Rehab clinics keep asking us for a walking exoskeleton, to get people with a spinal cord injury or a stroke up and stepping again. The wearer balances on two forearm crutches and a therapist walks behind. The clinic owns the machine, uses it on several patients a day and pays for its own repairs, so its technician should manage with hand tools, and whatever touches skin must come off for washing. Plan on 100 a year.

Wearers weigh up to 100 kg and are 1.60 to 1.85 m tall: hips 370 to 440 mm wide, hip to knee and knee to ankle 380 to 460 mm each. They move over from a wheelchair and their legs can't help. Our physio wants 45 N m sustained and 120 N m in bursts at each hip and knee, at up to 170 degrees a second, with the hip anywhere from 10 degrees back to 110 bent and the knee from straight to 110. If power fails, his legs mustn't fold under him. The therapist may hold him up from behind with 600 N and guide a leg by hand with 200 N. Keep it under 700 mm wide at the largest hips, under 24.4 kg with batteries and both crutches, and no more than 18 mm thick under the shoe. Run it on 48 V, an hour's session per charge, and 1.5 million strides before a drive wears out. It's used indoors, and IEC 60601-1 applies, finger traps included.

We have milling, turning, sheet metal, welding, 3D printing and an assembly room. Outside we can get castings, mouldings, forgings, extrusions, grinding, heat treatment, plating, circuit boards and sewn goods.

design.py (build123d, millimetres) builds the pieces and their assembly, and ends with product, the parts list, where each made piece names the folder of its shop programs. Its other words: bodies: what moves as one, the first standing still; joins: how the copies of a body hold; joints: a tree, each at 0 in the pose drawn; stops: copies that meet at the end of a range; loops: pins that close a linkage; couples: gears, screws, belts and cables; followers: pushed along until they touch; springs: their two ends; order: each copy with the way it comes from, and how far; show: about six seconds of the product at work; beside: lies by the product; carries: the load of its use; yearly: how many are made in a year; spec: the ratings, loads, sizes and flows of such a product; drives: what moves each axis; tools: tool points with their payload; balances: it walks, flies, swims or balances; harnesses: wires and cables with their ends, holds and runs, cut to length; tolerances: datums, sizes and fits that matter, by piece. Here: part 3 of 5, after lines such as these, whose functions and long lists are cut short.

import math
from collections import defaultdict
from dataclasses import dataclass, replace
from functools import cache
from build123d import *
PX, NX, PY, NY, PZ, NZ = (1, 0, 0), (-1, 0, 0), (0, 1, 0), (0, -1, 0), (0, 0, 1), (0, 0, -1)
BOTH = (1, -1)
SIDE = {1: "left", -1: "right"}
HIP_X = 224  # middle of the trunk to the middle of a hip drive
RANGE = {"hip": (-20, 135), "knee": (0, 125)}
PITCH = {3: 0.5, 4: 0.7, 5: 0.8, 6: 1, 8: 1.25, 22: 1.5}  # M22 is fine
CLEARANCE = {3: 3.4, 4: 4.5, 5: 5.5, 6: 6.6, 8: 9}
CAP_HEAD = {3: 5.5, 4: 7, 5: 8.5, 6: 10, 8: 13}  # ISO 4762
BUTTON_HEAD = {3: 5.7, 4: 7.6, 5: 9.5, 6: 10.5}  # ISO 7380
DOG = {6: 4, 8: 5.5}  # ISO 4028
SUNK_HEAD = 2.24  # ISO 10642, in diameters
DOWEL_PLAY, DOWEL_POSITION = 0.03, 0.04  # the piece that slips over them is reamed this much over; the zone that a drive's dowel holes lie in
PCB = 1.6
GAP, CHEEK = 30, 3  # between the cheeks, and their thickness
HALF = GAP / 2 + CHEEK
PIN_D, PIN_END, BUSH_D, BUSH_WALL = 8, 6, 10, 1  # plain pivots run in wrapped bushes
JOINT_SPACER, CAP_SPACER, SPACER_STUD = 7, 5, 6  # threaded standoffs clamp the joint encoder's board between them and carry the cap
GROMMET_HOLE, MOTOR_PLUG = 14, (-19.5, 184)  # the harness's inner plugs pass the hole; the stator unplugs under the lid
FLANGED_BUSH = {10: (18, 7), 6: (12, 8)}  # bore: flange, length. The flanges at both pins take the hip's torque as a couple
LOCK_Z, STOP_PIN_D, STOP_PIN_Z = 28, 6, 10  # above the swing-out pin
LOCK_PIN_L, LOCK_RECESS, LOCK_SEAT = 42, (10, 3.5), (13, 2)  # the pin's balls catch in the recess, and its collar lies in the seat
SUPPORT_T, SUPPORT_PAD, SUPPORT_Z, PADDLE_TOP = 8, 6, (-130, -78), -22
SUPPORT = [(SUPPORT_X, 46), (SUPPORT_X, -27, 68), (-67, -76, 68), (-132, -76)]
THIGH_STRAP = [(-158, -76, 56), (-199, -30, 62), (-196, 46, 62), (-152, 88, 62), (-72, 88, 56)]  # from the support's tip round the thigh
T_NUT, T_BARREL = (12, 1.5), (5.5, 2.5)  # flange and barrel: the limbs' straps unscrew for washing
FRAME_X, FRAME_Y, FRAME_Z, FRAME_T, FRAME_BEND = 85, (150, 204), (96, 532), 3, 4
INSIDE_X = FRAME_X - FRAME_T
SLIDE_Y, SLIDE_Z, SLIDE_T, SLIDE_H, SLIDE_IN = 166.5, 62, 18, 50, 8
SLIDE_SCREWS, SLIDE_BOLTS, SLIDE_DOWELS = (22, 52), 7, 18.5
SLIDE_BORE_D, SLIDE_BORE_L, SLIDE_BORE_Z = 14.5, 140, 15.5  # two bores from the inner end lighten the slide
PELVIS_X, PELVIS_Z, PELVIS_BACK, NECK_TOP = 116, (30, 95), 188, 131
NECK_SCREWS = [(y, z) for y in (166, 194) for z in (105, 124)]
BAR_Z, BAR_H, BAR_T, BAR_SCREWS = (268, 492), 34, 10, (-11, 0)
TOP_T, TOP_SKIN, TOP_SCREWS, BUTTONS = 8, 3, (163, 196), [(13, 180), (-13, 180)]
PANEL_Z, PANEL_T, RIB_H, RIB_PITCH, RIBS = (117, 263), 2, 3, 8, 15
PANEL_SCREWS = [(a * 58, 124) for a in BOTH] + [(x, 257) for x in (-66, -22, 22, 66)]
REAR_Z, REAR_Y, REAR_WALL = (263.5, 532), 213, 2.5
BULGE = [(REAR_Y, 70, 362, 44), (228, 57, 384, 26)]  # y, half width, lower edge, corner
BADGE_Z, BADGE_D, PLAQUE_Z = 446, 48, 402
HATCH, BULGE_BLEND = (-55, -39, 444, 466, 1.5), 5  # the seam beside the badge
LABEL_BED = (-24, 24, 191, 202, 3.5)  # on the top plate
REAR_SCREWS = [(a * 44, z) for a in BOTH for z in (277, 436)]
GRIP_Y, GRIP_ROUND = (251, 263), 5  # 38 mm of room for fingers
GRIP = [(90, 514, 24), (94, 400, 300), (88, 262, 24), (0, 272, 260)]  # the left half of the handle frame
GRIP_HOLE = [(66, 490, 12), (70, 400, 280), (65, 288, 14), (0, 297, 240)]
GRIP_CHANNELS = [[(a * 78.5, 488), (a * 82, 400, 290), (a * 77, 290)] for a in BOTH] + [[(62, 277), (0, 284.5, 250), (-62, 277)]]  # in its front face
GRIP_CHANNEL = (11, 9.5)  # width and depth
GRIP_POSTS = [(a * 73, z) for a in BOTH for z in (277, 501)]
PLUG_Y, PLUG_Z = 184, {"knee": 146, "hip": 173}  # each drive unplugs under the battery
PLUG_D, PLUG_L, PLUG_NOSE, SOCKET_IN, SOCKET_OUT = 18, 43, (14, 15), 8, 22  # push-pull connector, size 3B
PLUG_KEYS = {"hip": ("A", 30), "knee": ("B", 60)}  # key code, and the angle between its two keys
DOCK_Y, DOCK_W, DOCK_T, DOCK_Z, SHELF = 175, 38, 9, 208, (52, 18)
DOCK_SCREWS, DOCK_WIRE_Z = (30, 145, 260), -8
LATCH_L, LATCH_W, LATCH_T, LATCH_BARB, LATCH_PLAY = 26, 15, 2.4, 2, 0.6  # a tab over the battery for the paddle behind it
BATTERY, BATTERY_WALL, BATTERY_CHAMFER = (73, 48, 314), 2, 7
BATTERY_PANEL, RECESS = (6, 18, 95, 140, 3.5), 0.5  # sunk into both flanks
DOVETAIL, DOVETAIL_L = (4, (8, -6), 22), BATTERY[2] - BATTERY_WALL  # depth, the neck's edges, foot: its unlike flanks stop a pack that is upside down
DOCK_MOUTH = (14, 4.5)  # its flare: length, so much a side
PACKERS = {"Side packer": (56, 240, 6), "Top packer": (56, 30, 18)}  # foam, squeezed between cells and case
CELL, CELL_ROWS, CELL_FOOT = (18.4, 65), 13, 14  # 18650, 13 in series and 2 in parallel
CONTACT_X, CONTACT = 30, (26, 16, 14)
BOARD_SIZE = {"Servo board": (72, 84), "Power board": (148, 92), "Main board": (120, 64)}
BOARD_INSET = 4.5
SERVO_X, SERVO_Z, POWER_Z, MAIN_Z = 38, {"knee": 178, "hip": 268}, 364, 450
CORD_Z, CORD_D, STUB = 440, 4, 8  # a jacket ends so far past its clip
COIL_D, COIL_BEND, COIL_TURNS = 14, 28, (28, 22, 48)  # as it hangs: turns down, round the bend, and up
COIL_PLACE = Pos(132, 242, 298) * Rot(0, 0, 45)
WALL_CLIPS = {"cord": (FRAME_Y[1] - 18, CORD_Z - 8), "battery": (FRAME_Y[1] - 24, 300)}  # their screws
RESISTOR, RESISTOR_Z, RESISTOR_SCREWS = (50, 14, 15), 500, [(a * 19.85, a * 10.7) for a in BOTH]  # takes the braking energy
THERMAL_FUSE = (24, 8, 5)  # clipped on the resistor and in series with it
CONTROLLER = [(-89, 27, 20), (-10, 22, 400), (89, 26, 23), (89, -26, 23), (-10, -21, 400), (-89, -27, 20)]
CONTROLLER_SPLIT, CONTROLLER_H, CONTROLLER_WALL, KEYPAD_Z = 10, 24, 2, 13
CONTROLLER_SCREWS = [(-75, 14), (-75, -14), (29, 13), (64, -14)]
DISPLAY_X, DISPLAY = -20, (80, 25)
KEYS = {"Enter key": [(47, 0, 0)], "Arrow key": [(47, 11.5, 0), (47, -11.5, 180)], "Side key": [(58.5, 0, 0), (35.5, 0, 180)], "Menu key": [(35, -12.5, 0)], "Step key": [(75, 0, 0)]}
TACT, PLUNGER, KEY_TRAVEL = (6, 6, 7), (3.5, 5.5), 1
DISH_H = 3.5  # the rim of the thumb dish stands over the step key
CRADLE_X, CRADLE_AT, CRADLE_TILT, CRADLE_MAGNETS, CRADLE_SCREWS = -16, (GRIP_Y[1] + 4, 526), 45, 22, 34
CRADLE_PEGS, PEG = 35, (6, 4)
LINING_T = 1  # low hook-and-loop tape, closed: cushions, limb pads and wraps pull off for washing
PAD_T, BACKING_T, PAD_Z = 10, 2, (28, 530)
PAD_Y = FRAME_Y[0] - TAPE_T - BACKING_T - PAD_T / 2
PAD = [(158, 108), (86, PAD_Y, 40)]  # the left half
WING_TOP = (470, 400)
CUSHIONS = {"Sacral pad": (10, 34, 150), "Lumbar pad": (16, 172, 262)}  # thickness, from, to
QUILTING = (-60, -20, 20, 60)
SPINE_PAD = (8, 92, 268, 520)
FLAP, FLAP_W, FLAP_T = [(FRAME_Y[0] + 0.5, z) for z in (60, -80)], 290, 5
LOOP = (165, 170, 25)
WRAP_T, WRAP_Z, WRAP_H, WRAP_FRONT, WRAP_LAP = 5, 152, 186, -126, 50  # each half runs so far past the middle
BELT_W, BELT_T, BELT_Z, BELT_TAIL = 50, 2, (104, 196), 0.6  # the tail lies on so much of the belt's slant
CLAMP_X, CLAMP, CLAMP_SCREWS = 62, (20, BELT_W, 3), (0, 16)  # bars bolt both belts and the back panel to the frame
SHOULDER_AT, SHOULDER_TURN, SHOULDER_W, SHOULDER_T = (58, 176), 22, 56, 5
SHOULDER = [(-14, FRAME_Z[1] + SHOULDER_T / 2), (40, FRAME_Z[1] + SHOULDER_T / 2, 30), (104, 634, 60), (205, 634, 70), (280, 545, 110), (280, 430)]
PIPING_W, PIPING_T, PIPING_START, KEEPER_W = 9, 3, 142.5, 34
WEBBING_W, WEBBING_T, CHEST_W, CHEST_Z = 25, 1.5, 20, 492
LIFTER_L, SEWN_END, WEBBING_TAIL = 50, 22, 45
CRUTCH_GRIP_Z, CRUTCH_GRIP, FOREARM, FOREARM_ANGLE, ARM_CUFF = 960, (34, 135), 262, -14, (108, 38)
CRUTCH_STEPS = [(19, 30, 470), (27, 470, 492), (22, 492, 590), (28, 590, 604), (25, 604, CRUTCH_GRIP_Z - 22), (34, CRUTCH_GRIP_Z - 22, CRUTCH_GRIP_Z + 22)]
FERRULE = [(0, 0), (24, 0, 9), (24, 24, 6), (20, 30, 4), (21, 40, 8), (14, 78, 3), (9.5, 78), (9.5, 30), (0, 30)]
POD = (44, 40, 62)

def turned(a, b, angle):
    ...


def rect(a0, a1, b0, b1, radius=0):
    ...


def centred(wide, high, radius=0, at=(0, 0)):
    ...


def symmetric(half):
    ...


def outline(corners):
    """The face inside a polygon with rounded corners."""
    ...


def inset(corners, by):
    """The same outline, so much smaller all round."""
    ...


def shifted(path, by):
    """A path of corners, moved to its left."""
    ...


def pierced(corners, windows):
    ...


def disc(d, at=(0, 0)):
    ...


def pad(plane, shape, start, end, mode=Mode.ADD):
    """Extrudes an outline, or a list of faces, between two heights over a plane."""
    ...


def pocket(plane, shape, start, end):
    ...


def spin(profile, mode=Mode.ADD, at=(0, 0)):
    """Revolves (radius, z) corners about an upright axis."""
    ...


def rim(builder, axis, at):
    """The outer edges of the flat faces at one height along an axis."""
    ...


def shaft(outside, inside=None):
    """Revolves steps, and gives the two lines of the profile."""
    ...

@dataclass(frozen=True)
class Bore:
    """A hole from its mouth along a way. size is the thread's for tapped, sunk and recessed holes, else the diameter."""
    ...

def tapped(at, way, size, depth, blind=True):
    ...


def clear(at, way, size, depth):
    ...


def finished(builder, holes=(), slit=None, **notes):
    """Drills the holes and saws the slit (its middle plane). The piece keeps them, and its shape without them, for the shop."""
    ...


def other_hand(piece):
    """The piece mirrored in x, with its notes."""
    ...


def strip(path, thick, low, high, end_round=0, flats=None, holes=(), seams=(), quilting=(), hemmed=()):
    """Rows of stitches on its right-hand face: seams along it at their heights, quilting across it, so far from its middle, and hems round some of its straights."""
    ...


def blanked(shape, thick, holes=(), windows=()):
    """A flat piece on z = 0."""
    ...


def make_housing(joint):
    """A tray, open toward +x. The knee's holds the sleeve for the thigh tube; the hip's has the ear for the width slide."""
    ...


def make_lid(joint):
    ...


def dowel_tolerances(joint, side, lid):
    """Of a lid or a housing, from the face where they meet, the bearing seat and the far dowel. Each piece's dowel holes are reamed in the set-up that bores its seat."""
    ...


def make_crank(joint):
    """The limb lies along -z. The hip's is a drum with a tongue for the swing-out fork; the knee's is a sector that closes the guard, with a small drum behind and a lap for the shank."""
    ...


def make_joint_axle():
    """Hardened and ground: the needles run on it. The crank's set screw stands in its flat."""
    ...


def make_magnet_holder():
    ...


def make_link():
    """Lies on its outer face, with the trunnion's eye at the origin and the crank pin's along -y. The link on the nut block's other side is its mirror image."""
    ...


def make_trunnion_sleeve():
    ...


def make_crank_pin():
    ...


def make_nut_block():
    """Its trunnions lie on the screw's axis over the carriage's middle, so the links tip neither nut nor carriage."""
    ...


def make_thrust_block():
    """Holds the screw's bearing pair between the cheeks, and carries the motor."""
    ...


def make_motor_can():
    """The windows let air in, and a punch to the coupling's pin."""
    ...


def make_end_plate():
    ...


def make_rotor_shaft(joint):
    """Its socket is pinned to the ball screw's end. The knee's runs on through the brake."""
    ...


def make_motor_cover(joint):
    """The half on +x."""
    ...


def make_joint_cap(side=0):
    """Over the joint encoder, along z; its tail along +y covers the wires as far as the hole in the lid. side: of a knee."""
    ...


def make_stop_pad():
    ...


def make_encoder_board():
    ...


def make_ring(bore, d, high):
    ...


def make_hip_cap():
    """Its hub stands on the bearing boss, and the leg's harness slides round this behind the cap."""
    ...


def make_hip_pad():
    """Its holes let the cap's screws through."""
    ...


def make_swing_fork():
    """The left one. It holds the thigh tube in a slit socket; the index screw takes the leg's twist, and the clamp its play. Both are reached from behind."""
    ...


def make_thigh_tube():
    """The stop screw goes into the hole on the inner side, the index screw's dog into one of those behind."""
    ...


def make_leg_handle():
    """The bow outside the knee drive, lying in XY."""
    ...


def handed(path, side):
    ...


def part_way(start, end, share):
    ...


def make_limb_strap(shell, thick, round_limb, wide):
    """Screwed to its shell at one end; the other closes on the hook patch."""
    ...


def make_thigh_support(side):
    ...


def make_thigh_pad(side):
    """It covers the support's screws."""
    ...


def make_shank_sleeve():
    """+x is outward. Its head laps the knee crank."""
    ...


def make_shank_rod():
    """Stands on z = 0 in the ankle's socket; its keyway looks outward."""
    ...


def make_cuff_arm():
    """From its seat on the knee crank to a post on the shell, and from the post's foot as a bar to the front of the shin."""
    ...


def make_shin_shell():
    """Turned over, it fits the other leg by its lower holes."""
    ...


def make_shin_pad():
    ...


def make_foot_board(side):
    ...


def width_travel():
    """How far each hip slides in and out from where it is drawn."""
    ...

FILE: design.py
def make_pelvis_block():
    """The slides run in its channel; their clamp screws stop at the ends of its slots."""
    front, (low, high) = SLIDE_Y - SLIDE_T / 2, PELVIS_Z
    ends = [x + travel for x, travel in zip(SLIDE_SCREWS, width_travel())]
    with BuildPart() as block:
        pad(Plane.XZ, symmetric([(INSIDE_X, NECK_TOP, 2), (INSIDE_X, high - 3, 4.5), (PELVIS_X, high - 3, 4), (PELVIS_X, low + 1, 4), (60, low + 1, 12), (44, low - 14, 10)]), -FRAME_Y[1], -front)
        pocket(Plane.XZ, centred(3 * PELVIS_X, SLIDE_H + 0.1, at=(0, SLIDE_Z)), -front - SLIDE_T, -front)
        pocket(Plane.XZ, rect(16 - INSIDE_X, INSIDE_X - 16, high + 3, NECK_TOP + 20, 8.5), -FRAME_Y[1] + 8, -front)
        pocket(Plane.XZ, rect(-48, 48, high + 3, NECK_TOP + 20, 8.5), 2.5 - FRAME_Y[1], -front)
        pocket(Plane.XZ, rect(-42, 42, low - 10, low + 2, 5), 3 - PELVIS_BACK, -front)
        pocket(Plane.XZ, rect(-2 * PELVIS_X, 2 * PELVIS_X, 0, high - 2), -FRAME_Y[1], -PELVIS_BACK)
        pocket(Plane.XZ, [outline(handed(rect(ends[0] - 4, ends[1] + 4, SLIDE_Z - 4.5, SLIDE_Z + 4.5, 4.5), a)) for a in BOTH], -PELVIS_BACK, -front)
        holes = [tapped((a * INSIDE_X, y, z), (-a, 0, 0), 6, 10.7) for a in BOTH for y, z in NECK_SCREWS]
        return finished(block, holes + [tapped((x, FRAME_Y[1], z), NY, 4, 8, False) for x, z in PANEL_SCREWS[:2]])


def make_width_slide():
    """Along x, about its own middle line. The hip's torque twists it, so its section is closed."""
    end = HIP_X - HALF
    with BuildPart() as slide:
        pad(Plane.XZ, rect(SLIDE_IN, end, -SLIDE_H / 2, SLIDE_H / 2, 1), -SLIDE_T / 2, SLIDE_T / 2)
        holes = [tapped((x, -SLIDE_T / 2, 0), PY, 8, SLIDE_T, False) for x in SLIDE_SCREWS] + [tapped((end, 0, a * SLIDE_BOLTS), NX, 6, 15) for a in BOTH]
        holes += [Bore("plain", (SLIDE_IN, 0, a * SLIDE_BORE_Z), PX, SLIDE_BORE_D, SLIDE_BORE_L, True) for a in BOTH]
        return finished(slide, holes + [Bore("reamed", (end, 0, a * SLIDE_DOWELS), NX, PIN_D + DOWEL_PLAY, 11, True) for a in BOTH])


def board_holes(name):
    wide, high = BOARD_SIZE[name]
    return [Bore("plain", (a * (wide / 2 - BOARD_INSET), b * (high / 2 - BOARD_INSET), PCB), NZ, 3.2, PCB) for a in BOTH for b in BOTH]


def make_board(name):
    return blanked(centred(*BOARD_SIZE[name], 3), PCB, board_holes(name))


def board_places():
    """(piece, x, z) of the boards in the backpack, by their job."""
    servos = {f"{SIDE[side]} {joint}": ("Servo board", side * SERVO_X, z) for side in BOTH for joint, z in SERVO_Z.items()}
    return {**servos, "power": ("Power board", 0, POWER_Z), "main": ("Main board", 0, MAIN_Z)}


def wall_holes(points, size):
    return [clear((a * FRAME_X, y, z), (-a, 0, 0), size, FRAME_T) for a in BOTH for y, z in points]


def bar_ends(z):
    return [(FRAME_Y[1] - BAR_T / 2 - 1, z + up) for up in BAR_SCREWS]


def clamp_places():
    """On the back panel's face, with z forward. The screws of both belts' bars lie toward the wrap's middle."""
    return [facing((a * CLAMP_X, PAD_Y + PAD_T / 2, z), NY, (b, 0, 0)) for a in BOTH for b, z in zip(BOTH, BELT_Z)]


def clamp_screws():
    return [(place * Pos(0, up)).position for place in clamp_places() for up in CLAMP_SCREWS]


def resistor_place():
    return facing((0, FRAME_Y[0] + FRAME_T, RESISTOR_Z), PY, NX)


def make_brake_resistor():
    long, wide, high = RESISTOR
    with BuildPart() as resistor:
        pad(Plane.YZ, rect(-wide / 2, wide / 2, 0, high, 1), -long / 2, long / 2)
        pad(Plane.XY, [outline(centred(10, 12, 2, (x, 0.8 * y))) for x, y in RESISTOR_SCREWS], 0, 2)
        pocket(Plane.XY, [disc(3.2, p) for p in RESISTOR_SCREWS], 0, 2)
    return resistor.part


def make_thermal_fuse():
    """In the resistor's frame: its clip grips the resistor's flanks."""
    (_, wide, high), (long, body, thick) = RESISTOR, THERMAL_FUSE
    with BuildPart() as fuse:
        pad(Plane.YZ, rect(-wide / 2 - 0.5, wide / 2 + 0.5, 5, high + 0.5), -long / 4, long / 4)
        pocket(Plane.YZ, rect(-wide / 2, wide / 2, 0, high), -long, long)
        pad(Plane.YZ, rect(-body / 2, body / 2, high, high + thick, 0.4), -long / 2, long / 2)
    return fuse.part


def make_torso_frame():
    x, y = FRAME_X - FRAME_T / 2, FRAME_Y[0] + FRAME_T / 2
    holes = wall_holes(NECK_SCREWS, 6) + wall_holes([p for z in BAR_Z for p in bar_ends(z)] + [(y, FRAME_Z[1] - TOP_T / 2 - 1) for y in TOP_SCREWS], 4)
    for a in BOTH:
        holes += [Bore("plain", (a * FRAME_X, PLUG_Y, z), (-a, 0, 0), PLUG_D + 0.2, FRAME_T) for z in PLUG_Z.values()]  # M18 panel sockets
        holes += [Bore("plain", (a * FRAME_X, DOCK_Y, DOCK_Z + DOCK_WIRE_Z), (-a, 0, 0), 14, FRAME_T)]
        holes += [tapped((a * FRAME_X, *p), (-a, 0, 0), 3, FRAME_T, False) for p in [*WALL_CLIPS.values(), *[(DOCK_Y, DOCK_Z + z) for z in DOCK_SCREWS]]]
    for name, bx, bz in board_places().values():  # self-clinching standoffs
        holes += [Bore("plain", (bx + h.at[0], FRAME_Y[0], bz + h.at[1]), PY, 4.2, FRAME_T) for h in board_holes(name)]
    holes += [Bore("plain", (p.X, FRAME_Y[0], p.Z), PY, 6.4, FRAME_T) for p in clamp_screws()]  # self-clinching nuts M5
    holes += [tapped(tuple(point(resistor_place(), *p, 0)), NY, 3, FRAME_T, False) for p in RESISTOR_SCREWS]
    return strip(symmetric([(x, FRAME_Y[1]), (x, y, FRAME_BEND + FRAME_T / 2)]), FRAME_T, *FRAME_Z, 2, holes=holes)


def make_cross_bar(z):
    """Ties the frame's walls, and takes the handle, the cover and the panel. The upper one has a lug for each of the cover's screws."""
    near = lambda points: [(x, FRAME_Y[1], up) for x, up in points if abs(up - z) < 2 * BAR_H]
    low, high, (lug_x, lug_z) = z - BAR_H / 2, z + BAR_H / 2, REAR_SCREWS[1]
    lugs = [(lug_x + 6, low, 6.5), (lug_x + 6, lug_z - 6, 6), (lug_x - 6, lug_z - 6, 6), (lug_x - 6, z + 3, 10)] * (z > lug_z)
    with BuildPart() as bar:
        pad(Plane.XZ, symmetric([(INSIDE_X, high, 1), (INSIDE_X, low, 1), *lugs]), -FRAME_Y[1], BAR_T - FRAME_Y[1])
        if not lugs:
            pocket(Plane.XZ, rect(-34, 34, z + 4, high + 10, 6.5), -FRAME_Y[1], BAR_T - FRAME_Y[1])
        holes = [tapped(p, NY, 6, BAR_T, False) for p in near(GRIP_POSTS)] + [tapped(p, NY, 4, BAR_T, False) for p in near(PANEL_SCREWS + REAR_SCREWS)]
        return finished(bar, holes + [tapped((a * INSIDE_X, *p), (-a, 0, 0), 4, 6.5) for a in BOTH for p in bar_ends(z)])


def shoulder_plane(side):
    """The shoulder strap's path lies in its XY: x forward and outward, y up."""
    forward = Vector(*turned(0, -1, side * SHOULDER_TURN))
    return Plane((side * SHOULDER_AT[0], SHOULDER_AT[1], 0), forward, forward.cross(Vector(PZ)))


def strap_screws(side):
    return [tuple(shoulder_plane(side).from_local_coords((0, FRAME_Z[1], a * 13))) for a in BOTH]


def make_top_plate():
    with BuildPart() as plate:
        pad(Plane.XY, symmetric([(INSIDE_X, FRAME_Y[1], 1), (INSIDE_X, FRAME_Y[0] + FRAME_T + 0.3, FRAME_BEND + 0.5)]), FRAME_Z[1] - TOP_T, FRAME_Z[1])
        pocket(Plane.XY, rect(-38, 38, FRAME_Y[0] + 7, FRAME_Y[1] - 4, 6.5), FRAME_Z[1] - TOP_T, FRAME_Z[1] - TOP_SKIN)
        pocket(Plane.XY, rect(*LABEL_BED), FRAME_Z[1] - RECESS, FRAME_Z[1])
        holes = [Bore("plain", (x, y, FRAME_Z[1]), NZ, 16.2, TOP_SKIN) for x, y in BUTTONS] + [tapped(p, NZ, 4, TOP_T, False) for side in BOTH for p in strap_screws(side)]
        return finished(plate, holes + [tapped((a * INSIDE_X, y, FRAME_Z[1] - TOP_T / 2 - 1), (-a, 0, 0), 4, 6.5) for a in BOTH for y in TOP_SCREWS])


def panel_holes():
    return [clear((x, FRAME_Y[1] + PANEL_T + RIB_H, z), NY, 4, PANEL_T + RIB_H) for x, z in PANEL_SCREWS]


def make_ribbed_panel():
    """The servo boards breathe through the slots between its ribs."""
    back, (low, high) = -FRAME_Y[1], PANEL_Z
    grooves = lambda z0, z1: [outline(centred(4.5, z1 - z0, 2.25, ((k - (RIBS - 1) / 2) * RIB_PITCH, (z0 + z1) / 2))) for k in range(RIBS)]
    with BuildPart() as panel:
        pad(Plane.XZ, rect(-FRAME_X, FRAME_X, low, high, 4), back - PANEL_T - RIB_H, back)
        pocket(Plane.XZ, grooves(low + 14, high - 15), back - PANEL_T - RIB_H, back - PANEL_T)
        pocket(Plane.XZ, grooves(high - 55, high - 25), back - PANEL_T, back)
        pocket(Plane.XZ, [outline(handed(rect(62, INSIDE_X - 1, low + 14, high - 15, 6.5), a)) for a in BOTH], back - RIB_H, back)
        return finished(panel, panel_holes())


def rear_holes():
    return [Bore("recessed", (x, BULGE[1][0], z), NY, 4, BULGE[1][0] - FRAME_Y[1], head=BULGE[1][0] - FRAME_Y[1] - 4, printed=True) for x, z in REAR_SCREWS]


def make_rear_cover():
    low, high = REAR_Z
    with BuildPart() as cover:
        pad(Plane.XZ, rect(-FRAME_X, FRAME_X, low, high, 5), -REAR_Y, -FRAME_Y[1])
        fillet(rim(cover, Axis.Y, REAR_Y), 4)
        for wall, mode in ((0, Mode.ADD), (REAR_WALL, Mode.SUBTRACT)):  # the shield-shaped bulge
            shields = [symmetric([(half + 4 - wall, high - 6 - 8 * k - wall, 14), (half - 6 - wall, edge + wall, radius - wall)]) for k, (_, half, edge, radius) in enumerate(BULGE)]
            loft([Plane.XZ.offset(wall - row[0]) * outline(shield) for row, shield in zip(BULGE, shields)], ruled=True, mode=mode)
            if not wall:
                fillet(rim(cover, Axis.Y, BULGE[1][0]), BULGE_BLEND)
        pocket(Plane.XZ, pierced(rect(*HATCH), [inset(rect(*HATCH), 0.8)]), -BULGE[1][0], 0.8 - BULGE[1][0])
        pocket(Plane.XZ, inset(rect(-FRAME_X, FRAME_X, low, high, 5), REAR_WALL), REAR_WALL - REAR_Y, -FRAME_Y[1])
        for x, z in REAR_SCREWS:
            pad(Plane.XZ, disc(12, (x, z)), 1 - (BULGE[1][0] if z > BULGE[1][2] else REAR_Y), -FRAME_Y[1])
        pad(Plane.XZ, [disc(BADGE_D, (0, BADGE_Z)), outline(centred(62, 10, 5, (0, PLAQUE_Z)))], -BULGE[1][0] - 1.2, -BULGE[1][0])  # badge and plaque
        pocket(Plane.XZ, [disc(14.6, p) for p in GRIP_POSTS], -GRIP_Y[0], -FRAME_Y[1])
        pocket(Plane.XZ, [outline(centred(24, CORD_D + 5, 4, (a * FRAME_X, CORD_Z))) for a in BOTH], -REAR_Y - 1, -FRAME_Y[1])  # ways of the two cords
        return finished(cover, rear_holes())


def grip_holes():
    return [Bore("recessed", (x, GRIP_Y[1], z), NY, 6, GRIP_Y[1] - GRIP_Y[0], head=7) for x, z in GRIP_POSTS]


def make_handle_frame():
    with BuildPart() as frame:
        pad(Plane.XZ, symmetric(GRIP), -GRIP_Y[1], -GRIP_Y[0])
        pocket(Plane.XZ, symmetric(GRIP_HOLE), -GRIP_Y[1], -GRIP_Y[0])
        fillet([e for f in frame.faces().filter_by(Axis.Y) for e in f.edges()], GRIP_ROUND)
        wide, deep = GRIP_CHANNEL
        for path in GRIP_CHANNELS:
            pocket(Plane.XZ, [(x, z, r or 4.5) for a in BOTH for x, z, r in shifted(path, a * wide / 2)[::a]], -GRIP_Y[0] - deep, -GRIP_Y[0])
        return finished(frame, grip_holes() + [tapped((h.at[0], GRIP_Y[1], h.at[2]), NY, 4, 8) for h in cradle_holes()])


def make_handle_post():
    high = GRIP_Y[0] - FRAME_Y[1]
    with BuildPart() as post:
        return finished(post, lathe=shaft([(14, 0, high)], [(CLEARANCE[6], 0, high)]))


# ---------------------------------------------------------------- battery: x outward from the dock's face, z up from its shelf
def dovetail(play=0, wider=0):
    deep, necks, foot = DOVETAIL
    more, floor = play + wider, 0.3 - deep - play
    return [(0, necks[0] + more), (floor, foot / 2 + more), (floor, -foot / 2 - more), (0, necks[1] - more)]


def dock_holes():
    return [Bore("sunk", (-DOVETAIL[0], 0, z), NX, 3, DOCK_T - DOVETAIL[0]) for z in DOCK_SCREWS]


def make_battery_dock():
    """The battery slides down its dovetail onto the contacts, and a sprung tongue latches over the rail."""
    floor, root, catch, top = -DOVETAIL[0], DOVETAIL_L - LATCH_L, DOVETAIL_L + LATCH_PLAY, BATTERY[2] + 7
    mouth, w = DOVETAIL_L - 10, LATCH_W / 2
    with BuildPart() as dock:
        pad(Plane.XZ, [(-DOCK_T, -SHELF[1]), (SHELF[0], -SHELF[1], 8), (SHELF[0], 0, 1), (0, 0), (0, mouth, 3), (-DOCK_T, mouth)], -DOCK_W / 2, DOCK_W / 2)
        pocket(Plane.XY, dovetail(0.3), 0, top)
        loft([Plane.XY.offset(mouth - down) * outline(dovetail(0.3, wider)) for down, wider in ((DOCK_MOUTH[0], 0), (0, DOCK_MOUTH[1]))], ruled=True, mode=Mode.SUBTRACT)
        pocket(Plane.XZ, [(floor, mouth - 6), (floor, mouth), (floor - 2, mouth)], -DOVETAIL[2] / 2 - 2, DOVETAIL[2] / 2 + 2)
        pocket(Plane.YZ, rect(-w - 1, w + 1, root, top), -DOCK_T, floor)
        barb = [(floor, catch), (floor + LATCH_BARB, catch), (floor + LATCH_BARB, catch + 1), (floor, catch + 5)]
        pad(Plane.XZ, [(-DOCK_T, root), (-DOCK_T, root - 1), (floor, root - 1), *barb, (floor, top), (floor - 1.4, top), (floor - LATCH_T, root, 1.5)], -w, w)
        pocket(Plane.YZ, [disc(4, (a * (y - DOCK_Y), z - DOCK_Z)) for y, z in WALL_CLIPS.values() for a in BOTH], -DOCK_T, 1 - DOCK_T)  # room for screw tips
        pocket(Plane.XY, centred(CONTACT[0] + 0.2, CONTACT[1] + 0.2, at=(CONTACT_X, 0)), -CONTACT[2], 0)
        pad(Plane.YZ, disc(13.6, (0, DOCK_WIRE_Z)), -DOCK_T - FRAME_T - 1, -DOCK_T)  # lines the hole in the frame
        pocket(Plane.YZ, disc(11, (0, DOCK_WIRE_Z)), -DOCK_T - FRAME_T - 1, CONTACT_X)
        return finished(dock, dock_holes())


def battery_section():
    wide, deep, _ = BATTERY
    half = [(0, deep / 2, 3), (wide - BATTERY_CHAMFER, deep / 2, 4), (wide, deep / 2 - BATTERY_CHAMFER, 4)]
    return half + [(x, -y, r) for x, y, r in reversed(half)]


def make_battery_case():
    """A length of hollow profile with the dovetail rail."""
    with BuildPart() as case:
        for section in (battery_section(), dovetail()):
            pad(Plane.XY, section, BATTERY_WALL, DOVETAIL_L)
        pocket(Plane.XY, inset(battery_section(), BATTERY_WALL), 0, DOVETAIL_L)
        pocket(Plane.XY, rect(-2 * DOVETAIL[0], 0, DOVETAIL[1][1] + 2.5, DOVETAIL[1][0] - 2.5, 1), 0, DOVETAIL_L)
        for a in BOTH:
            pocket(Plane.XZ, rect(*BATTERY_PANEL), a * BATTERY[1] / 2, a * (BATTERY[1] / 2 - RECESS))
        return finished(case)


def make_battery_end(base):
    """Base or lid, on z = 0, with a rim that is bonded into the case. The base has the socket's window."""
    with BuildPart() as end:
        pad(Plane.XY, battery_section(), 0, BATTERY_WALL)
        fillet(rim(end, Axis.Z, 0), 1.2)
        pad(Plane.XY, pierced(inset(battery_section(), BATTERY_WALL + 0.1), [inset(battery_section(), 3 * BATTERY_WALL)]), BATTERY_WALL, CELL_FOOT if base else 4 * BATTERY_WALL)
        if base:
            pocket(Plane.XY, centred(CONTACT[0] + 0.4, CONTACT[1] + 0.4, at=(CONTACT_X, 0)), 0, BATTERY_WALL)
        return finished(end)


def make_packer(name):
    wide, long, thick = PACKERS[name]
    return blanked(centred(wide, long, 4), thick)


def blades(mode):
    pad(Plane.XY, [outline(centred(1, 8, at=(CONTACT_X + k * 8, 0))) for k in (-1, 0, 1)], 0, 8, mode)


def make_cell_block():
    """Two staggered rows of cells over their protection board and socket."""
    (d, long), x0, first = CELL, (BATTERY[0] - CELL[1]) / 2 - 0.5, 52
    with BuildPart() as block:
        pad(Plane.YZ, [disc(d, (a * 8.3, first + (k + (a > 0) / 2) * (d + 0.6))) for k in range(CELL_ROWS) for a in BOTH], x0, x0 + long)
        pad(Plane.YZ, rect(-9, 9, CELL_FOOT, first + (CELL_ROWS - 0.5) * (d + 0.6)), x0 - 0.3, x0 + long + 0.3)  # holder and nickel strips
        pad(Plane.YZ, rect(-17, 17, CELL_FOOT, 40, 2), x0, x0 + long)
        pad(Plane.XY, centred(*CONTACT[:2], at=(CONTACT_X, 0)), 0, CELL_FOOT)
        blades(Mode.SUBTRACT)
    return block.part


def make_dock_contacts():
    with BuildPart() as contacts:
        pad(Plane.XY, centred(*CONTACT[:2], at=(CONTACT_X, 0)), -CONTACT[2], 0)
        blades(Mode.ADD)
    return contacts.part


# ================================================================ hand controller
def key_shape(name, play=0):
    shapes = {"Enter key": [(*turned(0, 5.4, 60 * k), 1.5) for k in range(6)], "Arrow key": [(-4.5, -4, 1), (4.5, -4, 1), (4.5, 1, 2), (0, 5.5, 1.5), (-4.5, 1, 2)],
              "Side key": [(-4, -5.2, 1), (4.6, -5.2, 5), (4.6, 5.2, 5), (-4, 5.2, 1)]}
    return outline(inset(shapes[name], -play)) if name in shapes else disc(9 + 2 * play)


def make_key_cap(name):
    """It is bonded to its switch's plunger; its flange keeps it under the shell."""
    seat = KEYPAD_Z + PCB + TACT[2]
    low = seat - 2
    with BuildPart() as key:
        pad(Plane.XY, key_shape(name), low, CONTROLLER_H + 2)
        fillet(rim(key, Axis.Z, CONTROLLER_H + 2), 0.9)
        pad(Plane.XY, key_shape(name, 0.8), low, CONTROLLER_H - CONTROLLER_WALL)
        pocket(Plane.XY, disc(PLUNGER[0] + 0.2), low, seat)
        return finished(key)


def controller_shell(builder, face, inward):
    pad(Plane.XY, CONTROLLER, face, CONTROLLER_SPLIT)
    fillet(rim(builder, Axis.Z, face), 4.5)
    if face:  # the blister over the cord's entry
        blister = Plane((CONTROLLER[0][0] + 0.3, 0, face - 5.5))
        revolve(blister * outline([(0, 0), (0, 7.5, 1), (15, 7.5, 7), (15, 0)]), Axis(blister.origin, PX))
    with BuildPart(mode=Mode.PRIVATE) as room:
        pad(Plane.XY, inset(CONTROLLER, CONTROLLER_WALL), face + inward * CONTROLLER_WALL, CONTROLLER_SPLIT)
        fillet(rim(room, Axis.Z, face + inward * CONTROLLER_WALL), 2.5)
    add(room.part, mode=Mode.SUBTRACT)
    pocket(Plane.YZ, disc(9, (0, CONTROLLER_SPLIT)), CONTROLLER[0][0] - 1, CONTROLLER[0][0] + 4)  # grips the strain relief


def make_controller_back():
    with BuildPart() as back:
        controller_shell(back, 0, 1)
        pad(Plane.XY, [disc(9, p) for p in CONTROLLER_SCREWS], 1, KEYPAD_Z)
        pocket(Plane.XY, [disc(6, p) for p in CONTROLLER_SCREWS], 0, KEYPAD_Z - 5)
        pocket(Plane.XY, [disc(3.2, p) for p in CONTROLLER_SCREWS], 0, KEYPAD_Z)
        pad(Plane.XY, [disc(14, (a * CRADLE_MAGNETS, 0)) for a in BOTH], 1, 4.5)
        pocket(Plane.XY, [disc(10.1, (a * CRADLE_MAGNETS, 0)) for a in BOTH], 0, 3)
        pad(Plane.XY, [disc(PEG[0] + 4.4, (a * CRADLE_PEGS, 0)) for a in BOTH], 1, PEG[1] + 2)
        pocket(Plane.XY, [disc(PEG[0] + 0.5, (a * CRADLE_PEGS, 0)) for a in BOTH], 0, PEG[1] + 0.5)
        return finished(back)


def make_controller_front():
    with BuildPart() as front:
        controller_shell(front, CONTROLLER_H, -1)
        pad(Plane.XY, [disc(6.6, p) for p in CONTROLLER_SCREWS], KEYPAD_Z + PCB, CONTROLLER_H - 1)
        pocket(Plane.XY, [disc(2.3, p) for p in CONTROLLER_SCREWS], KEYPAD_Z, CONTROLLER_H - CONTROLLER_WALL)
        loft([Plane.XY.offset(CONTROLLER_H - down) * outline(centred(DISPLAY[0] + 4 - 2 * down, DISPLAY[1] + 4 - 2 * down, 4 - down, (DISPLAY_X, 0))) for down in (2.1, 0)], mode=Mode.SUBTRACT)
        dish = lambda up, *radii: Face(Wire(Edge.make_ellipse(*radii, Plane((KEYS["Step key"][0][0], 0, CONTROLLER_H + up), PY, PZ))))
        extrude(dish(-1, 15, 9), DISH_H + 1)
        loft([dish(0, 9, 6.5), dish(DISH_H, 13.8, 7.8)], mode=Mode.SUBTRACT)
        pocket(Plane.XY, [Pos(x, y) * Rot(0, 0, turn) * key_shape(name, 0.3) for name, places in KEYS.items() for x, y, turn in places], KEYPAD_Z + 6, CONTROLLER_H)
        return finished(front)


def make_keypad_board():
    return blanked([(-80, 18, 3), (82, 18, 16), (82, -18, 16), (-80, -18, 3)], PCB, [Bore("plain", (x, y, PCB), NZ, 3.2, PCB) for x, y in CONTROLLER_SCREWS])


def make_display():
    with BuildPart() as display:
        pad(Plane.XY, centred(DISPLAY[0] + 6, DISPLAY[1] + 6, 0.5), 0, CONTROLLER_H - CONTROLLER_WALL - KEYPAD_Z - PCB - 0.3)
    return display.part


def make_tact_switch():
    with BuildPart() as switch:
        pad(Plane.XY, centred(*TACT[:2]), 0, 3.5)
        pocket(Plane.XY, disc(PLUNGER[0] + 0.1), TACT[2] - PLUNGER[1] - KEY_TRAVEL, TACT[2])
    return switch.part


def make_strain_relief():
    """Along z from the shell's outer face."""
    ribs = [step for k in range(5) for step in ((8, 14 + 5 * k, 16 + 5 * k), (12 - 0.5 * k, 16 + 5 * k, 19 + 5 * k))]
    with BuildPart() as relief:
        shaft([(12, -4, -CONTROLLER_WALL), (9, -CONTROLLER_WALL, 0), (14, 0, 14), *ribs], [(CORD_D, -4, ribs[-1][2])])
    return relief.part


def coil_ends():
    return [(a * COIL_BEND, 0, turns * CORD_D) for a, turns in zip((-1, 1), COIL_TURNS[::2])]


def make_coil_cord():
    """The coiled stretch of the controller's cord, hanging in XZ from the tail that is clipped to the frame's wall."""
    r, core, top, wall = COIL_D / 2, COIL_D / 2 - CORD_D / 2, point(COIL_PLACE, *coil_ends()[0]), INSIDE_X - clip_centre(CORD_D)[2]
    tail = [(wall, WALL_CLIPS["cord"][0] - STUB, CORD_Z), (wall, top[1], CORD_Z), (*top[:2], CORD_Z), (*top[:2], top[2] - 1)]
    turn = lambda z: [(core, z + 0.1), (r, z + 0.1, 1.8), (r, z + CORD_D - 0.1, 1.8), (core, z + CORD_D - 0.1)]  # a ring for each turn
    with BuildPart() as coil:
        revolve(disc(2 * core, (COIL_BEND, 0)), Axis.Y, 180)
        ring = Solid.revolve(Plane.XZ * outline(rect(core - 1, r, -1.4, 1.4, 1.3)), 360, Axis.Z)
        add([Rot(0, 180 * (k + 0.5) / COIL_TURNS[1], 0) * Pos(COIL_BEND, 0) * ring for k in range(COIL_TURNS[1])])
        for x, y, high in coil_ends():
            spin([(0, 0), (core, 0), *[p for z in range(0, high, CORD_D) for p in turn(z)], (core, high), (0, high)], at=(x, y))
        with BuildLine() as path:
            FilletPolyline(tail, radius=3.5 * CORD_D)
        sweep(COIL_PLACE.inverse() * (Plane(tail[0], z_dir=PY) * disc(CORD_D)), COIL_PLACE.inverse() * path.wire())
    return coil.part


def controller_plane():
    return Plane((CRADLE_X, *CRADLE_AT), NX, (0, *turned(1, 0, CRADLE_TILT)))


def cradle_holes():
    return [clear((CRADLE_X + a * CRADLE_SCREWS, GRIP_Y[1] + 4, GRIP_POSTS[1][1]), NY, 4, 4) for a in BOTH]


def make_cradle():
    """A wedge on the handle frame's top bar; two magnets hold the controller on its two pegs."""
    face, back, top = controller_plane(), GRIP_Y[1], GRIP[0][1]
    low, high = (face.from_local_coords((0, a * 15, 0)) for a in (-1, 1))
    with BuildPart() as cradle:
        pad(Plane.YZ, [(back, top - 20), (back + 4, top - 20, 2), (back + 4, top - 6, 2), (low.Y, low.Z - 3, 1), (low.Y, low.Z, 1), (high.Y, high.Z, 1), (high.Y - 2, top + 0.3, 1), (back, top + 0.3)],
            CRADLE_X - CRADLE_SCREWS - 8, CRADLE_X + CRADLE_SCREWS + 8)
        pocket(face, [disc(10.1, (a * CRADLE_MAGNETS, 0)) for a in BOTH], -3, 0)
        pad(face, [disc(PEG[0], (a * CRADLE_PEGS, 0)) for a in BOTH], 0, PEG[1])
        chamfer(rim(cradle, Axis((0, 0, 0), face.z_dir), face.origin.dot(face.z_dir) + PEG[1]), 1)
        return finished(cradle, cradle_holes())


# ================================================================ pads and straps
def make_back_pad(thick, behind):
    """The foam, with windows for the belts' bars, or behind it the stiffened cloth."""
    low, high = PAD_Z
    wing = lambda length: [(0, low, 24), (length, low), (length, WING_TOP[0]), (0, WING_TOP[1], 60)]
    bars = lambda length: [centred(CLAMP[0] + 2, CLAMP[1] + 2, 2, (length / 2 + a * CLAMP_X, z)) for a in BOTH for z in BELT_Z]
    windows = lambda length: [disc(CLEARANCE[5], (length / 2 + p.X, p.Z)) for p in clamp_screws()] if behind else bars(length)
    middle = lambda length: pierced([(0, low), (length, low), (length, high, 24), (0, high, 24)], windows(length))
    flats = {0: wing, 1: middle, 2: lambda length: [(length - s, *rest) for s, *rest in wing(length)]}
    return strip(shifted(symmetric(PAD), -behind)[::-1], thick, low, WING_TOP[0], flats=flats, hemmed=() if behind else tuple(flats))


def make_cushion(name):
    thick, low, high = CUSHIONS[name]
    return strip(shifted(symmetric(PAD), (PAD_T + thick) / 2 + LINING_T)[::-1], thick, low, high, 22, quilting=QUILTING, hemmed=(0, 1, 2))


def make_spine_pad():
    thick, wide, low, high = SPINE_PAD
    return strip([(x, PAD_Y - (PAD_T + thick) / 2 - LINING_T) for x in (-wide / 2, wide / 2)], thick, low, high, 16, hemmed=[0])


def make_seat_flap():
    """Its path is (y, z) of the trunk; a neck hangs it from the back pad."""
    neck, root, half = 70, 58, FLAP_W / 2
    flap = lambda length: [(0, -neck, 4), (root, -neck, 4), (root, -half, 36), (length, -half, 40), (length, half, 40), (root, half, 36), (root, neck, 4), (0, neck, 4)]
    return strip(FLAP, FLAP_T, -neck, neck, flats={0: flap}, hemmed=[0])


def make_seat_loop():
    wide, long, web = LOOP
    path = symmetric([(wide / 2, 0), (wide / 2 - 10, long, 64)])
    return blanked(path + shifted(path, web)[::-1], WEBBING_T)


def wrap_path(over, less=0):
    front = WRAP_FRONT - WRAP_T * over
    return [(170 - less, 30), (168 - less, -56, 100), (96, front, 100), (-WRAP_LAP, front)]


def make_wrap(over):
    """One half closes over the other with hook and loop."""
    return strip(wrap_path(over, LINING_T)[::-1], WRAP_T, -WRAP_H / 2, WRAP_H / 2, 16, seams=[a * (WRAP_H / 2 - 17) for a in BOTH], hemmed=(0, 2))


def round_bar(t, tail):
    """Webbing of thickness t that passes under a buckle's bar, turns back over it and lies on itself: (from the bar, over the buckle's underside)."""
    r = 1.5 * t
    return [(-2 * t, t / 2, r), (-2 * t, 4.5 * t, r), (2 * t, 4.5 * t, r), (5 * t, 1.55 * t, r), (tail, 1.55 * t)]


def clip_bars(web, t):
    """x of a side-release buckle's ladder bar, and of the bar that a strap is sewn round."""
    half = 0.4 * web + 16
    return {1: half - 8 * t, -1: 2 * t - half}


def through_clip(web, t, side, under, tail):
    """The end of a strap in a side-release buckle whose underside lies at y = under."""
    return [(clip_bars(web, t)[side] + side * u, under - up, *rest) for u, up, *rest in round_bar(t, tail)]

def make_belt():
    """One length of webbing: sewn round the buckle, over the wrap, between back panel and frame, and through the buckle's ladder to a free tail."""
    tip, root = shifted(symmetric(PAD), -(PAD_T + BELT_T) / 2 - BACKING_T)[:2]
    over, under = shifted(wrap_path(True), (WRAP_T + BELT_T) / 2), WRAP_FRONT - 1.5 * WRAP_T
    edge = Axis(root[:2], Vector(tip[:2]) - Vector(root[:2])).intersect(Axis(over[1][:2], Vector(over[0][:2]) - Vector(over[1][:2])))
    half, on_top = [root, (edge.X, edge.Y, 20), *over[1:3]], shifted(over, 1.05 * BELT_T)
    sewn, pulled = (through_clip(BELT_W, BELT_T, side, under, SEWN_END) for side in (-1, 1))
    holes = [clear((a * CLAMP_X, FRAME_Y[0], z), NY, 5, BELT_T) for a in BOTH for z in sorted({b * up for b in BOTH for up in CLAMP_SCREWS})]
    return strip([*sewn[::-1], *handed(half, -1)[::-1], *half, *pulled[:-1], on_top[2], part_way(on_top[2], on_top[1], BELT_TAIL)], BELT_T, -BELT_W / 2, BELT_W / 2, 2, holes=holes)


def make_belt_bar():
    wide, long, thick = CLAMP
    return blanked(centred(wide, long, 3), thick, windows=[disc(CLEARANCE[5], (0, up)) for up in CLAMP_SCREWS])


def make_shoulder_strap():
    holes = [Bore("plain", (0, FRAME_Z[1] + SHOULDER_T, a * 13), NY, CLEARANCE[4], SHOULDER_T) for a in BOTH]
    w = SHOULDER_W / 2
    return strip(SHOULDER[::-1], SHOULDER_T, -w, w, 6, {0: lambda length: [(length, -w), (0, 10 - w, 12), (0, w - 10, 12), (length, w)]}, holes, [a * (w - 6) for a in BOTH])


def lifter_plane():
    """In the shoulder strap's frame: the upper adjuster lies at its origin, with x back along the strap and y out of it."""
    root, top = (Vector(p[:2]) for p in shifted(SHOULDER, SHOULDER_T / 2)[1:3])
    return Plane(part_way(tuple(root), tuple(top), 0.56), root - top, NZ)


def make_lifter_strap():
    """The webbing of the upper adjuster, which shortens the shoulder strap."""
    return strip([(LIFTER_L, WEBBING_T / 2), *round_bar(WEBBING_T, WEBBING_TAIL)], WEBBING_T, -WEBBING_W / 2, WEBBING_W / 2, 1)


def make_piping():
    """The red rail that carries the chest strap."""
    path = [(PIPING_START, SHOULDER[3][1]), *SHOULDER[3:5], (SHOULDER[-1][0], SHOULDER[-1][1] + 32)]
    return strip(shifted(path, (SHOULDER_T + PIPING_T) / 2), PIPING_T, -PIPING_W / 2, PIPING_W / 2, 1)


def make_keeper():
    """The patch between the upper adjuster and the piping's end."""
    path = [(PIPING_START, SHOULDER[2][1]), SHOULDER[2], part_way(*SHOULDER[1:3], 0.71)]
    return strip(shifted(path, -(SHOULDER_T + WEBBING_T) / 2), WEBBING_T, -KEEPER_W / 2, KEEPER_W / 2, seams=[a * (KEEPER_W / 2 - 3) for a in BOTH])


def chest_path():
    plane, out = shoulder_plane(1), SHOULDER[-1][0] + SHOULDER_T / 2 + PIPING_T + WEBBING_T / 2
    a, b = (plane.from_local_coords((out, 0, across)) for across in (-10, 75))
    return [(a.X, a.Y), (b.X, b.Y, 200)]


def make_chest_strap(side):
    """One half, from its shoulder strap to the buckle: the right one is sewn round it, the left one pulls through."""
    path = handed(chest_path(), side)
    end = through_clip(CHEST_W, WEBBING_T, side, path[1][1] + WEBBING_T / 2, WEBBING_TAIL if side > 0 else SEWN_END)
    return strip(path + end, WEBBING_T, -CHEST_W / 2, CHEST_W / 2, 1)


def side_strap(side):
    """Plane and path of the webbing from the buckle on the shoulder strap's end, under the arm, to the back pad's wing."""
    strap = shoulder_plane(side)
    start = strap.from_local_coords((SHOULDER[-1][0] + SHOULDER_T / 2, SHOULDER[-1][1] + 4, 0))
    reach = Vector(side * (PAD[0][0] - 1), PAD[0][1] + 4, 290) - start
    deep = reach.dot(strap.x_dir)
    along = reach - strap.x_dir * deep
    plane = Plane(start, along, along.cross(strap.x_dir))
    return plane, [*round_bar(WEBBING_T, 2 * WEBBING_TAIL)[::-1], (60, WEBBING_T / 2, 60), (along.length + 8, deep * 0.5, 120), (along.length, deep)]


def make_side_strap():
    return strip(side_strap(1)[1], WEBBING_T, -WEBBING_W / 2, WEBBING_W / 2, 1)


def buckle_frame(web, t, start, bar):
    """Two rails from x = start on, the ladder's bar, and the lip that nips the tail."""
    w = web / 2 + 0.25
    for a in BOTH:
        pad(Plane.XZ, rect(start, bar + 8 * t, 0, 5 * t, 2), *sorted((a * w, a * (w + 3.25))))
    pad(Plane.XZ, [disc(3 * t, (bar, 2.5 * t)), disc(2.5 * t, (bar + 6.5 * t, 3.4 * t))], -w, w)


def make_buckle(web, t):
    """A ladder buckle on z = 0 with its bar at the origin, and a tab by which it is sewn on."""
    with BuildPart() as buckle:
        buckle_frame(web, t, -16, 0)
        pad(Plane.XY, rect(-14, -6, -web / 2 - 1, web / 2 + 1), 0, 2.5)
    return buckle.part


def make_clip_buckle(web, t):
    """A closed side-release buckle on z = 0, for webbing that runs along x."""
    bars, w, high = clip_bars(web, t), web / 2 + 3.5, 5 * t
    start, end = bars[-1] + 3.5 * t, bars[1] - 3.5 * t
    with BuildPart() as buckle:
        buckle_frame(web, t, bars[-1] - 2 * t, bars[1])
        pad(Plane.XZ, [disc(3 * t, (bars[-1], 2.5 * t)), outline(rect(start, end, 0, high, 1.5))], -w, w)
        pocket(Plane.XY, [disc(0.7 * (end - start), ((start + end) / 2 - 2, a * (w + 3))) for a in BOTH], high - 3, high)  # the two prongs to squeeze
        pocket(Plane.XY, centred(0.6, 2 * w, at=(end - 4, 0)), high - 1, high)  # where the halves part
    return buckle.part


# ================================================================ crutches: the tube along z, the grip toward -y
def forearm_place():
    return Pos(0, 0, CRUTCH_GRIP_Z) * Rot(FOREARM_ANGLE, 0, 0)


def make_crutch():
    d, long = CRUTCH_GRIP
    with BuildPart() as crutch:
        shaft(CRUTCH_STEPS)
        pocket(Plane.XZ, [disc(7, (0, 630 + 25 * k)) for k in range(10)], 10, 14)  # height holes
        arm = Plane(forearm_place())
        pad(arm, disc(22), 0, FOREARM)
        pad(arm, disc(28), 110, 126)
        pad(arm, disc(28), FOREARM - 24, FOREARM + 8)
        across = Plane(arm.origin, arm.y_dir, PX)
        pad(across, disc(24, (0, FOREARM)), -16, 16)  # the cuff's hinge and its rivet
        pad(across, disc(9, (0, FOREARM)), -17.5, 17.5)
        pocket(Plane(arm.origin, PX, -arm.y_dir), [disc(6, (0, 146 + 22 * k)) for k in range(4)], -12, -9)  # length holes
        grip = [(0, 0), (d / 2 - 3, 0), (d / 2 - 3, 24, 2), (d / 2, 40, 20), (d / 2, long, 4), (0, long)]
        revolve(Plane((0, 0, CRUTCH_GRIP_Z), PX, NZ) * outline(grip), Axis((0, 0, CRUTCH_GRIP_Z), PY))
        centre = (0, -ARM_CUFF[0] / 2 - 10)
        pad(arm, disc(ARM_CUFF[0], centre), FOREARM - ARM_CUFF[1] / 2, FOREARM + ARM_CUFF[1] / 2)
        pocket(arm, disc(ARM_CUFF[0] - 9, centre), FOREARM - ARM_CUFF[1] / 2, FOREARM + ARM_CUFF[1] / 2)
    return crutch.part


def make_ferrule():
    with BuildPart() as ferrule:
        spin(FERRULE)
    return ferrule.part


def make_step_button():
    """A sealed pod on the end of the right grip, along z from the grip's end."""
    wide, long, high = POD
    with BuildPart() as pod:
        pad(Plane.XY, rect(-wide / 2, wide / 2, wide / 2 - high, wide / 2, 16), -12, long - 12)
        fillet(rim(pod, Axis.Z, long - 12), 5)
        pocket(Plane.XY, disc(CRUTCH_GRIP[0]), -12, 0)
        pad(Plane.XY, disc(14, (0, -22)), long - 12, long - 8)
    return pod.part


# ================================================================ standard parts
def make_screw(standard, d, length):
    with BuildPart() as screw:
        r, tip = d / 2, [(d / 2, 0.12 * d - length), (0.38 * d, -length), (0, -length)]
        if standard == "ISO4762":
            top, head = d, [(CAP_HEAD[d] / 2, d, 0.1 * d), (CAP_HEAD[d] / 2, 0), (r, 0)]
        elif standard == "ISO7380":
            top, head = 0.55 * d, [(0.42 * d, 0.55 * d), (BUTTON_HEAD[d] / 2, 0.3 * d, 0.35 * d), (BUTTON_HEAD[d] / 2, 0), (r, 0)]
        elif standard == "ISO10642":
            top, head = 0, [(SUNK_HEAD * r, 0), (r, r - SUNK_HEAD * r)]
        elif standard == "TAPPING":
            top, head, tip = 2.4, [(2.75, 2.4, 1.2), (2.75, 0), (r, 0)], [(r, 0.8 * d - length), (0.3, -length), (0, -length)]
        else:
            top, head = 0, [(r, 0)]
            if standard == "ISO4028":
                tip = [(r, r - length), (DOG[d] / 2, r - length), (DOG[d] / 2, -length), (0, -length)]
        spin([(0, top), *head, *tip])
        with BuildSketch(Plane.XY.offset(top)):
            RegularPolygon({"ISO4762": 0.46, "ISO4026": 0.29, "ISO4028": 0.29}.get(standard, 0.36) * d, 6)
        extrude(amount=-0.42 * d, mode=Mode.SUBTRACT)
    return screw.part


def make_dowel(d, length):
    with BuildPart() as pin:
        shaft([(d, 0, length)])
    return pin.part


def make_flanged_bush(d):
    """Its flange lies on z = 0."""
    (flange, length), bore, r = FLANGED_BUSH[d], d / 2 + 0.015, d / 2 + BUSH_WALL
    with BuildPart() as sleeve:
        spin([(bore, BUSH_WALL), (flange / 2, BUSH_WALL), (flange / 2, 0), (r, 0), (r, BUSH_WALL - length), (bore, BUSH_WALL - length)])
    return sleeve.part


def make_strap_nut():
    """Its flange lies on z = 0."""
    (flange, thick), (barrel, long) = T_NUT, T_BARREL
    with BuildPart() as nut:
        spin([(2, thick), (flange / 2, thick, 1), (flange / 2, 0), (barrel / 2, 0), (barrel / 2, -long), (2, -long)])
    return nut.part


def make_threaded_spacer(length):
    with BuildPart() as post:
        with BuildSketch():
            RegularPolygon(2.5, 6, major_radius=False)
        extrude(amount=length)
        pad(Plane.XY, disc(3), -SPACER_STUD, 0)
        pocket(Plane.XY, disc(3), 1, length)
    return post.part


def make_lock_pin():
    """The button in its knob draws in the balls at its tip."""
    with BuildPart() as pin:
        shaft([(STOP_PIN_D - 0.04, -LOCK_PIN_L, 0), (12, 0, 8), (18, 8, 15), (7, 15, 18)])
    return pin.part


def make_hexagon(flats, bore, high):
    with BuildPart() as nut:
        with BuildSketch():
            RegularPolygon(flats / 2, 6, major_radius=False)
            Circle(bore / 2, mode=Mode.SUBTRACT)
        extrude(amount=high)
    return nut.part


def plug_keys(joint, play):
    return [Rot(0, 0, a * PLUG_KEYS[joint][1] / 2) * outline(centred(1.6 + 2 * play, 1.4 + 2 * play, at=(PLUG_NOSE[0] / 2, 0))) for a in BOTH]


def make_drive_socket(joint):
    """Along z from the wall's outer face. Its shell stands outside, so that the servo boards lift out past it."""
    d, deep = PLUG_NOSE
    with BuildPart() as socket:
        shaft([(PLUG_D, -SOCKET_IN, 0), (PLUG_D + 4, 0, SOCKET_OUT)], [(0, -SOCKET_IN, SOCKET_OUT - deep), (d + 0.1, SOCKET_OUT - deep, SOCKET_OUT)])
        pocket(Plane.XY, plug_keys(joint, 0.1), SOCKET_OUT - deep, SOCKET_OUT)
    return socket.part


def make_drive_plug(joint):
    d, deep = PLUG_NOSE
    with BuildPart() as plug:
        shaft([(d, -deep, 0), (PLUG_D, 0, 26), (PLUG_D - 1.5, 26, 36), (PLUG_D - 4, 36, PLUG_L)])
        pad(Plane.XY, plug_keys(joint, 0), 1 - deep, 0)
    return plug.part


def make_clinch_nut():
    with BuildPart() as nut:
        spin([(2.5, -0.9), (3.2, -0.9), (3.2, 0), (4.35, 0), (4.35, 2), (2.5, 2)])
    return nut.part


def make_grommet():
    """For a cheek that lies from z = 0 up."""
    neck, lip = GROMMET_HOLE / 2, GROMMET_HOLE / 2 + 1.2
    with BuildPart() as grommet:
        spin([(3.6, -1.5), (lip, -1.5, 1), (lip, 0), (neck, 0), (neck, CHEEK), (lip, CHEEK), (lip, CHEEK + 1.5, 1), (3.6, CHEEK + 1.5)])
    return grommet.part


def clip_centre(d):
    return d / 2 + 6, 0, d / 2 + 1.2


def make_clip(d):
    """A P-clip on z = 0, with its screw at the origin; the cable runs along y."""
    x, _, z = clip_centre(d)
    with BuildPart() as clip:
        pad(Plane.XZ, disc(d + 2.4, (x, z)), -4, 4)
        pad(Plane.XY, [(-4, -4, 3), (x, -4), (x, 4), (-4, 4, 3)], 0, 2)
        pocket(Plane.XZ, disc(d, (x, z)), -4, 4)
        pocket(Plane.XY, disc(CLEARANCE[3]), 0, 2)
    return clip.part


def make_push_button():
    with BuildPart() as button:
        shaft([(14, -24, -15), (16, -15, 0), (19, 0, 2), (13, 2, 5)])
    return button.part


# ================================================================ the pieces
ALU, HARD_ALU, SHEET_ALU = "aluminium 6061-T6", "aluminium 7075-T6", "aluminium 5052-H32"
BLACK, PLASTIC, CLOTH, PADDING = "#1e1f21 anodised", "#2b2c2e plastic", "#1b1b1c fabric", "#262628 fabric"
PIECES, MAKERS, TOLERANCES = {}, {}, {}


def made(name, material, finish, maker, *sizes, **words):
    PIECES[name] = {"folder": name.lower().replace(" ", "_"), "material": material, "finish": finish, **words}
    MAKERS[name] = lambda: maker(*sizes)


def made_pair(names, material, finish, maker, *sizes):
    """The piece as drawn, and its mirror image."""
    made(names[0], material, finish, maker, *sizes)
    made(names[1], material, finish, lambda: other_hand(maker(*sizes)))


def bought(name, sold_as, maker, *sizes, **words):
    PIECES[name] = {"bought": sold_as, **words}
    MAKERS[name] = lambda: maker(*sizes)
    return name


def thread(male, d, pitch, start, end):
    return {"male": male, "d": d, "pitch": pitch, "from": list(start), "to": list(end)}


def screw(kind, d, length):
    """Screws in metal go in with medium thread locker; those of the clamps that the therapist sets go in greased."""
    standard = {"Cap": "ISO4762", "Button": "ISO7380", "Sunk": "ISO10642", "Set": "ISO4026", "Tapping": "TAPPING"}[kind]
    size = f"{'' if kind == 'Tapping' else 'M'}{d}x{length}"
    return bought(f"{kind} screw {size}", f"{standard} {size}", make_screw, standard, d, length, finish="blackened steel")


def dowel(d, length):
    return bought(f"Dowel {d}x{length}", f"ISO2338 {d}x{length}", make_dowel, d, length)


def bush(length, d=PIN_D):
    outside = d + 2 * BUSH_WALL
    return bought(f"Bush {length}", f"wrapped bush {d} x {outside}, PTFE-lined, {'parted to ' * (length < 6)}{length} long", make_ring, d + 0.04, outside, length,
                  material="bronze", finish="bronze", grams=round(0.027 * d * length, 1))


def flanged_bush(d):
    flange, length = FLANGED_BUSH[d]
    return bought(f"Flanged bush {d}", f"wrapped flanged bush {d} x {d + 2 * BUSH_WALL} x {length}, flange {flange}, PTFE-lined", make_flanged_bush, d, material="bronze", finish="bronze", grams=0.27 * d)


def spacer(length):
    return bought(f"Spacer {length}", f"nylon spacer sleeve M3 x {length}", make_ring, 3.2, 6, length, material="PA6", finish="white plastic", grams=0.03 * length)


def threaded_spacer(length):
    return bought(f"Threaded spacer {length}", f"male-female hexagon standoff M3 x {length}, stud {SPACER_STUD} long", make_threaded_spacer, length, material="brass", finish="nickel",
                  grams=round(0.35 + 0.13 * length, 1), threads=[thread(True, 3, PITCH[3], (0, 0, 0), (0, 0, -SPACER_STUD)), thread(False, 3, PITCH[3], (0, 0, length), (0, 0, 1))])


def clip(d):
    return bought(f"Cable clip {d}", f"nylon P-clip {d} mm", make_clip, d, material="PA6", finish="black plastic", grams=1)


for joint in RANGE:
    hands = ("Right", "Left") if joint == "hip" else ("Left", "Right")
    made_pair([f"{hand} {joint} housing" for hand in hands], HARD_ALU, BLACK, make_housing, joint)
    made_pair([f"{hand} {joint} lid" for hand in hands], HARD_ALU, BLACK, make_lid, joint)
    TOLERANCES |= {f"{hand} {joint} {piece}": dowel_tolerances(joint, side, piece == "lid") for hand, side in zip(hands, BOTH) for piece in ("housing", "lid")}
    made_pair([f"{joint.title()} motor cover {half}" for half in "AB"], "PA12", PLASTIC, make_motor_cover, joint)
    made(f"{joint.title()} rotor shaft", HARD_ALU, "#77797c anodised", make_rotor_shaft, joint)
made("Hip crank", HARD_ALU, BLACK, make_crank, "hip")
made_pair(["Left knee crank", "Right knee crank"], HARD_ALU, BLACK, make_crank, "knee")
made("Joint axle", "bearing steel 100Cr6", "blackened steel", make_joint_axle)
made("Magnet holder", ALU, "aluminium", make_magnet_holder)
made("Trunnion sleeve", "bearing steel 100Cr6", "blackened steel", make_trunnion_sleeve)
made("Link", "alloy steel 42CrMo4", "blackened steel", make_link)
made("Crank pin", "alloy steel 42CrMo4", "blackened steel", make_crank_pin)
made("Nut block", HARD_ALU, "#77797c anodised", make_nut_block)
made("Thrust block", HARD_ALU, BLACK, make_thrust_block)
made("Motor can", ALU, BLACK, make_motor_can)
made("Motor end plate", ALU, BLACK, make_end_plate)
made("Hip encoder cap", "PA12", PLASTIC, make_joint_cap)
made("Stop pad", "rubber", "black rubber", make_stop_pad)
made("Motor encoder board", "FR4", "green", make_encoder_board)
made("Joint encoder board", "FR4", "green", make_encoder_board)
made_pair(["Right hip cap", "Left hip cap"], "PA12", PLASTIC, make_hip_cap)
made("Hip pad", "foam", "black foam", make_hip_pad)
made_pair(["Left swing fork", "Right swing fork"], HARD_ALU, BLACK, make_swing_fork)
made("Thigh tube", HARD_ALU, BLACK, make_thigh_tube)
made("Leg handle", ALU, BLACK, make_leg_handle)
for side in BOTH:
    made(f"{SIDE[side].title()} knee cap", "PA12", PLASTIC, make_joint_cap, side)
    made(f"{SIDE[side].title()} thigh support", ALU, BLACK, make_thigh_support, side)
    made(f"{SIDE[side].title()} thigh pad", "foam", CLOTH, make_thigh_pad, side)
    made(f"{SIDE[side].title()} foot board", "FR4", "green", make_foot_board, side)
made("Thigh strap", "fabric", PADDING, make_limb_strap, SUPPORT, SUPPORT_T, THIGH_STRAP, SUPPORT_Z[1] - SUPPORT_Z[0] + 4)
made("Shank sleeve", HARD_ALU, BLACK, make_shank_sleeve)
made("Shank rod", "alloy steel 42CrMo4", "blackened steel", make_shank_rod)  # ordered quenched and tempered, with a yield of at least 750 MPa
made_pair(["Left cuff arm", "Right cuff arm"], HARD_ALU, BLACK, make_cuff_arm)
made("Shin shell", ALU, BLACK, make_shin_shell)
made("Shin pad", "foam", CLOTH, make_shin_pad)
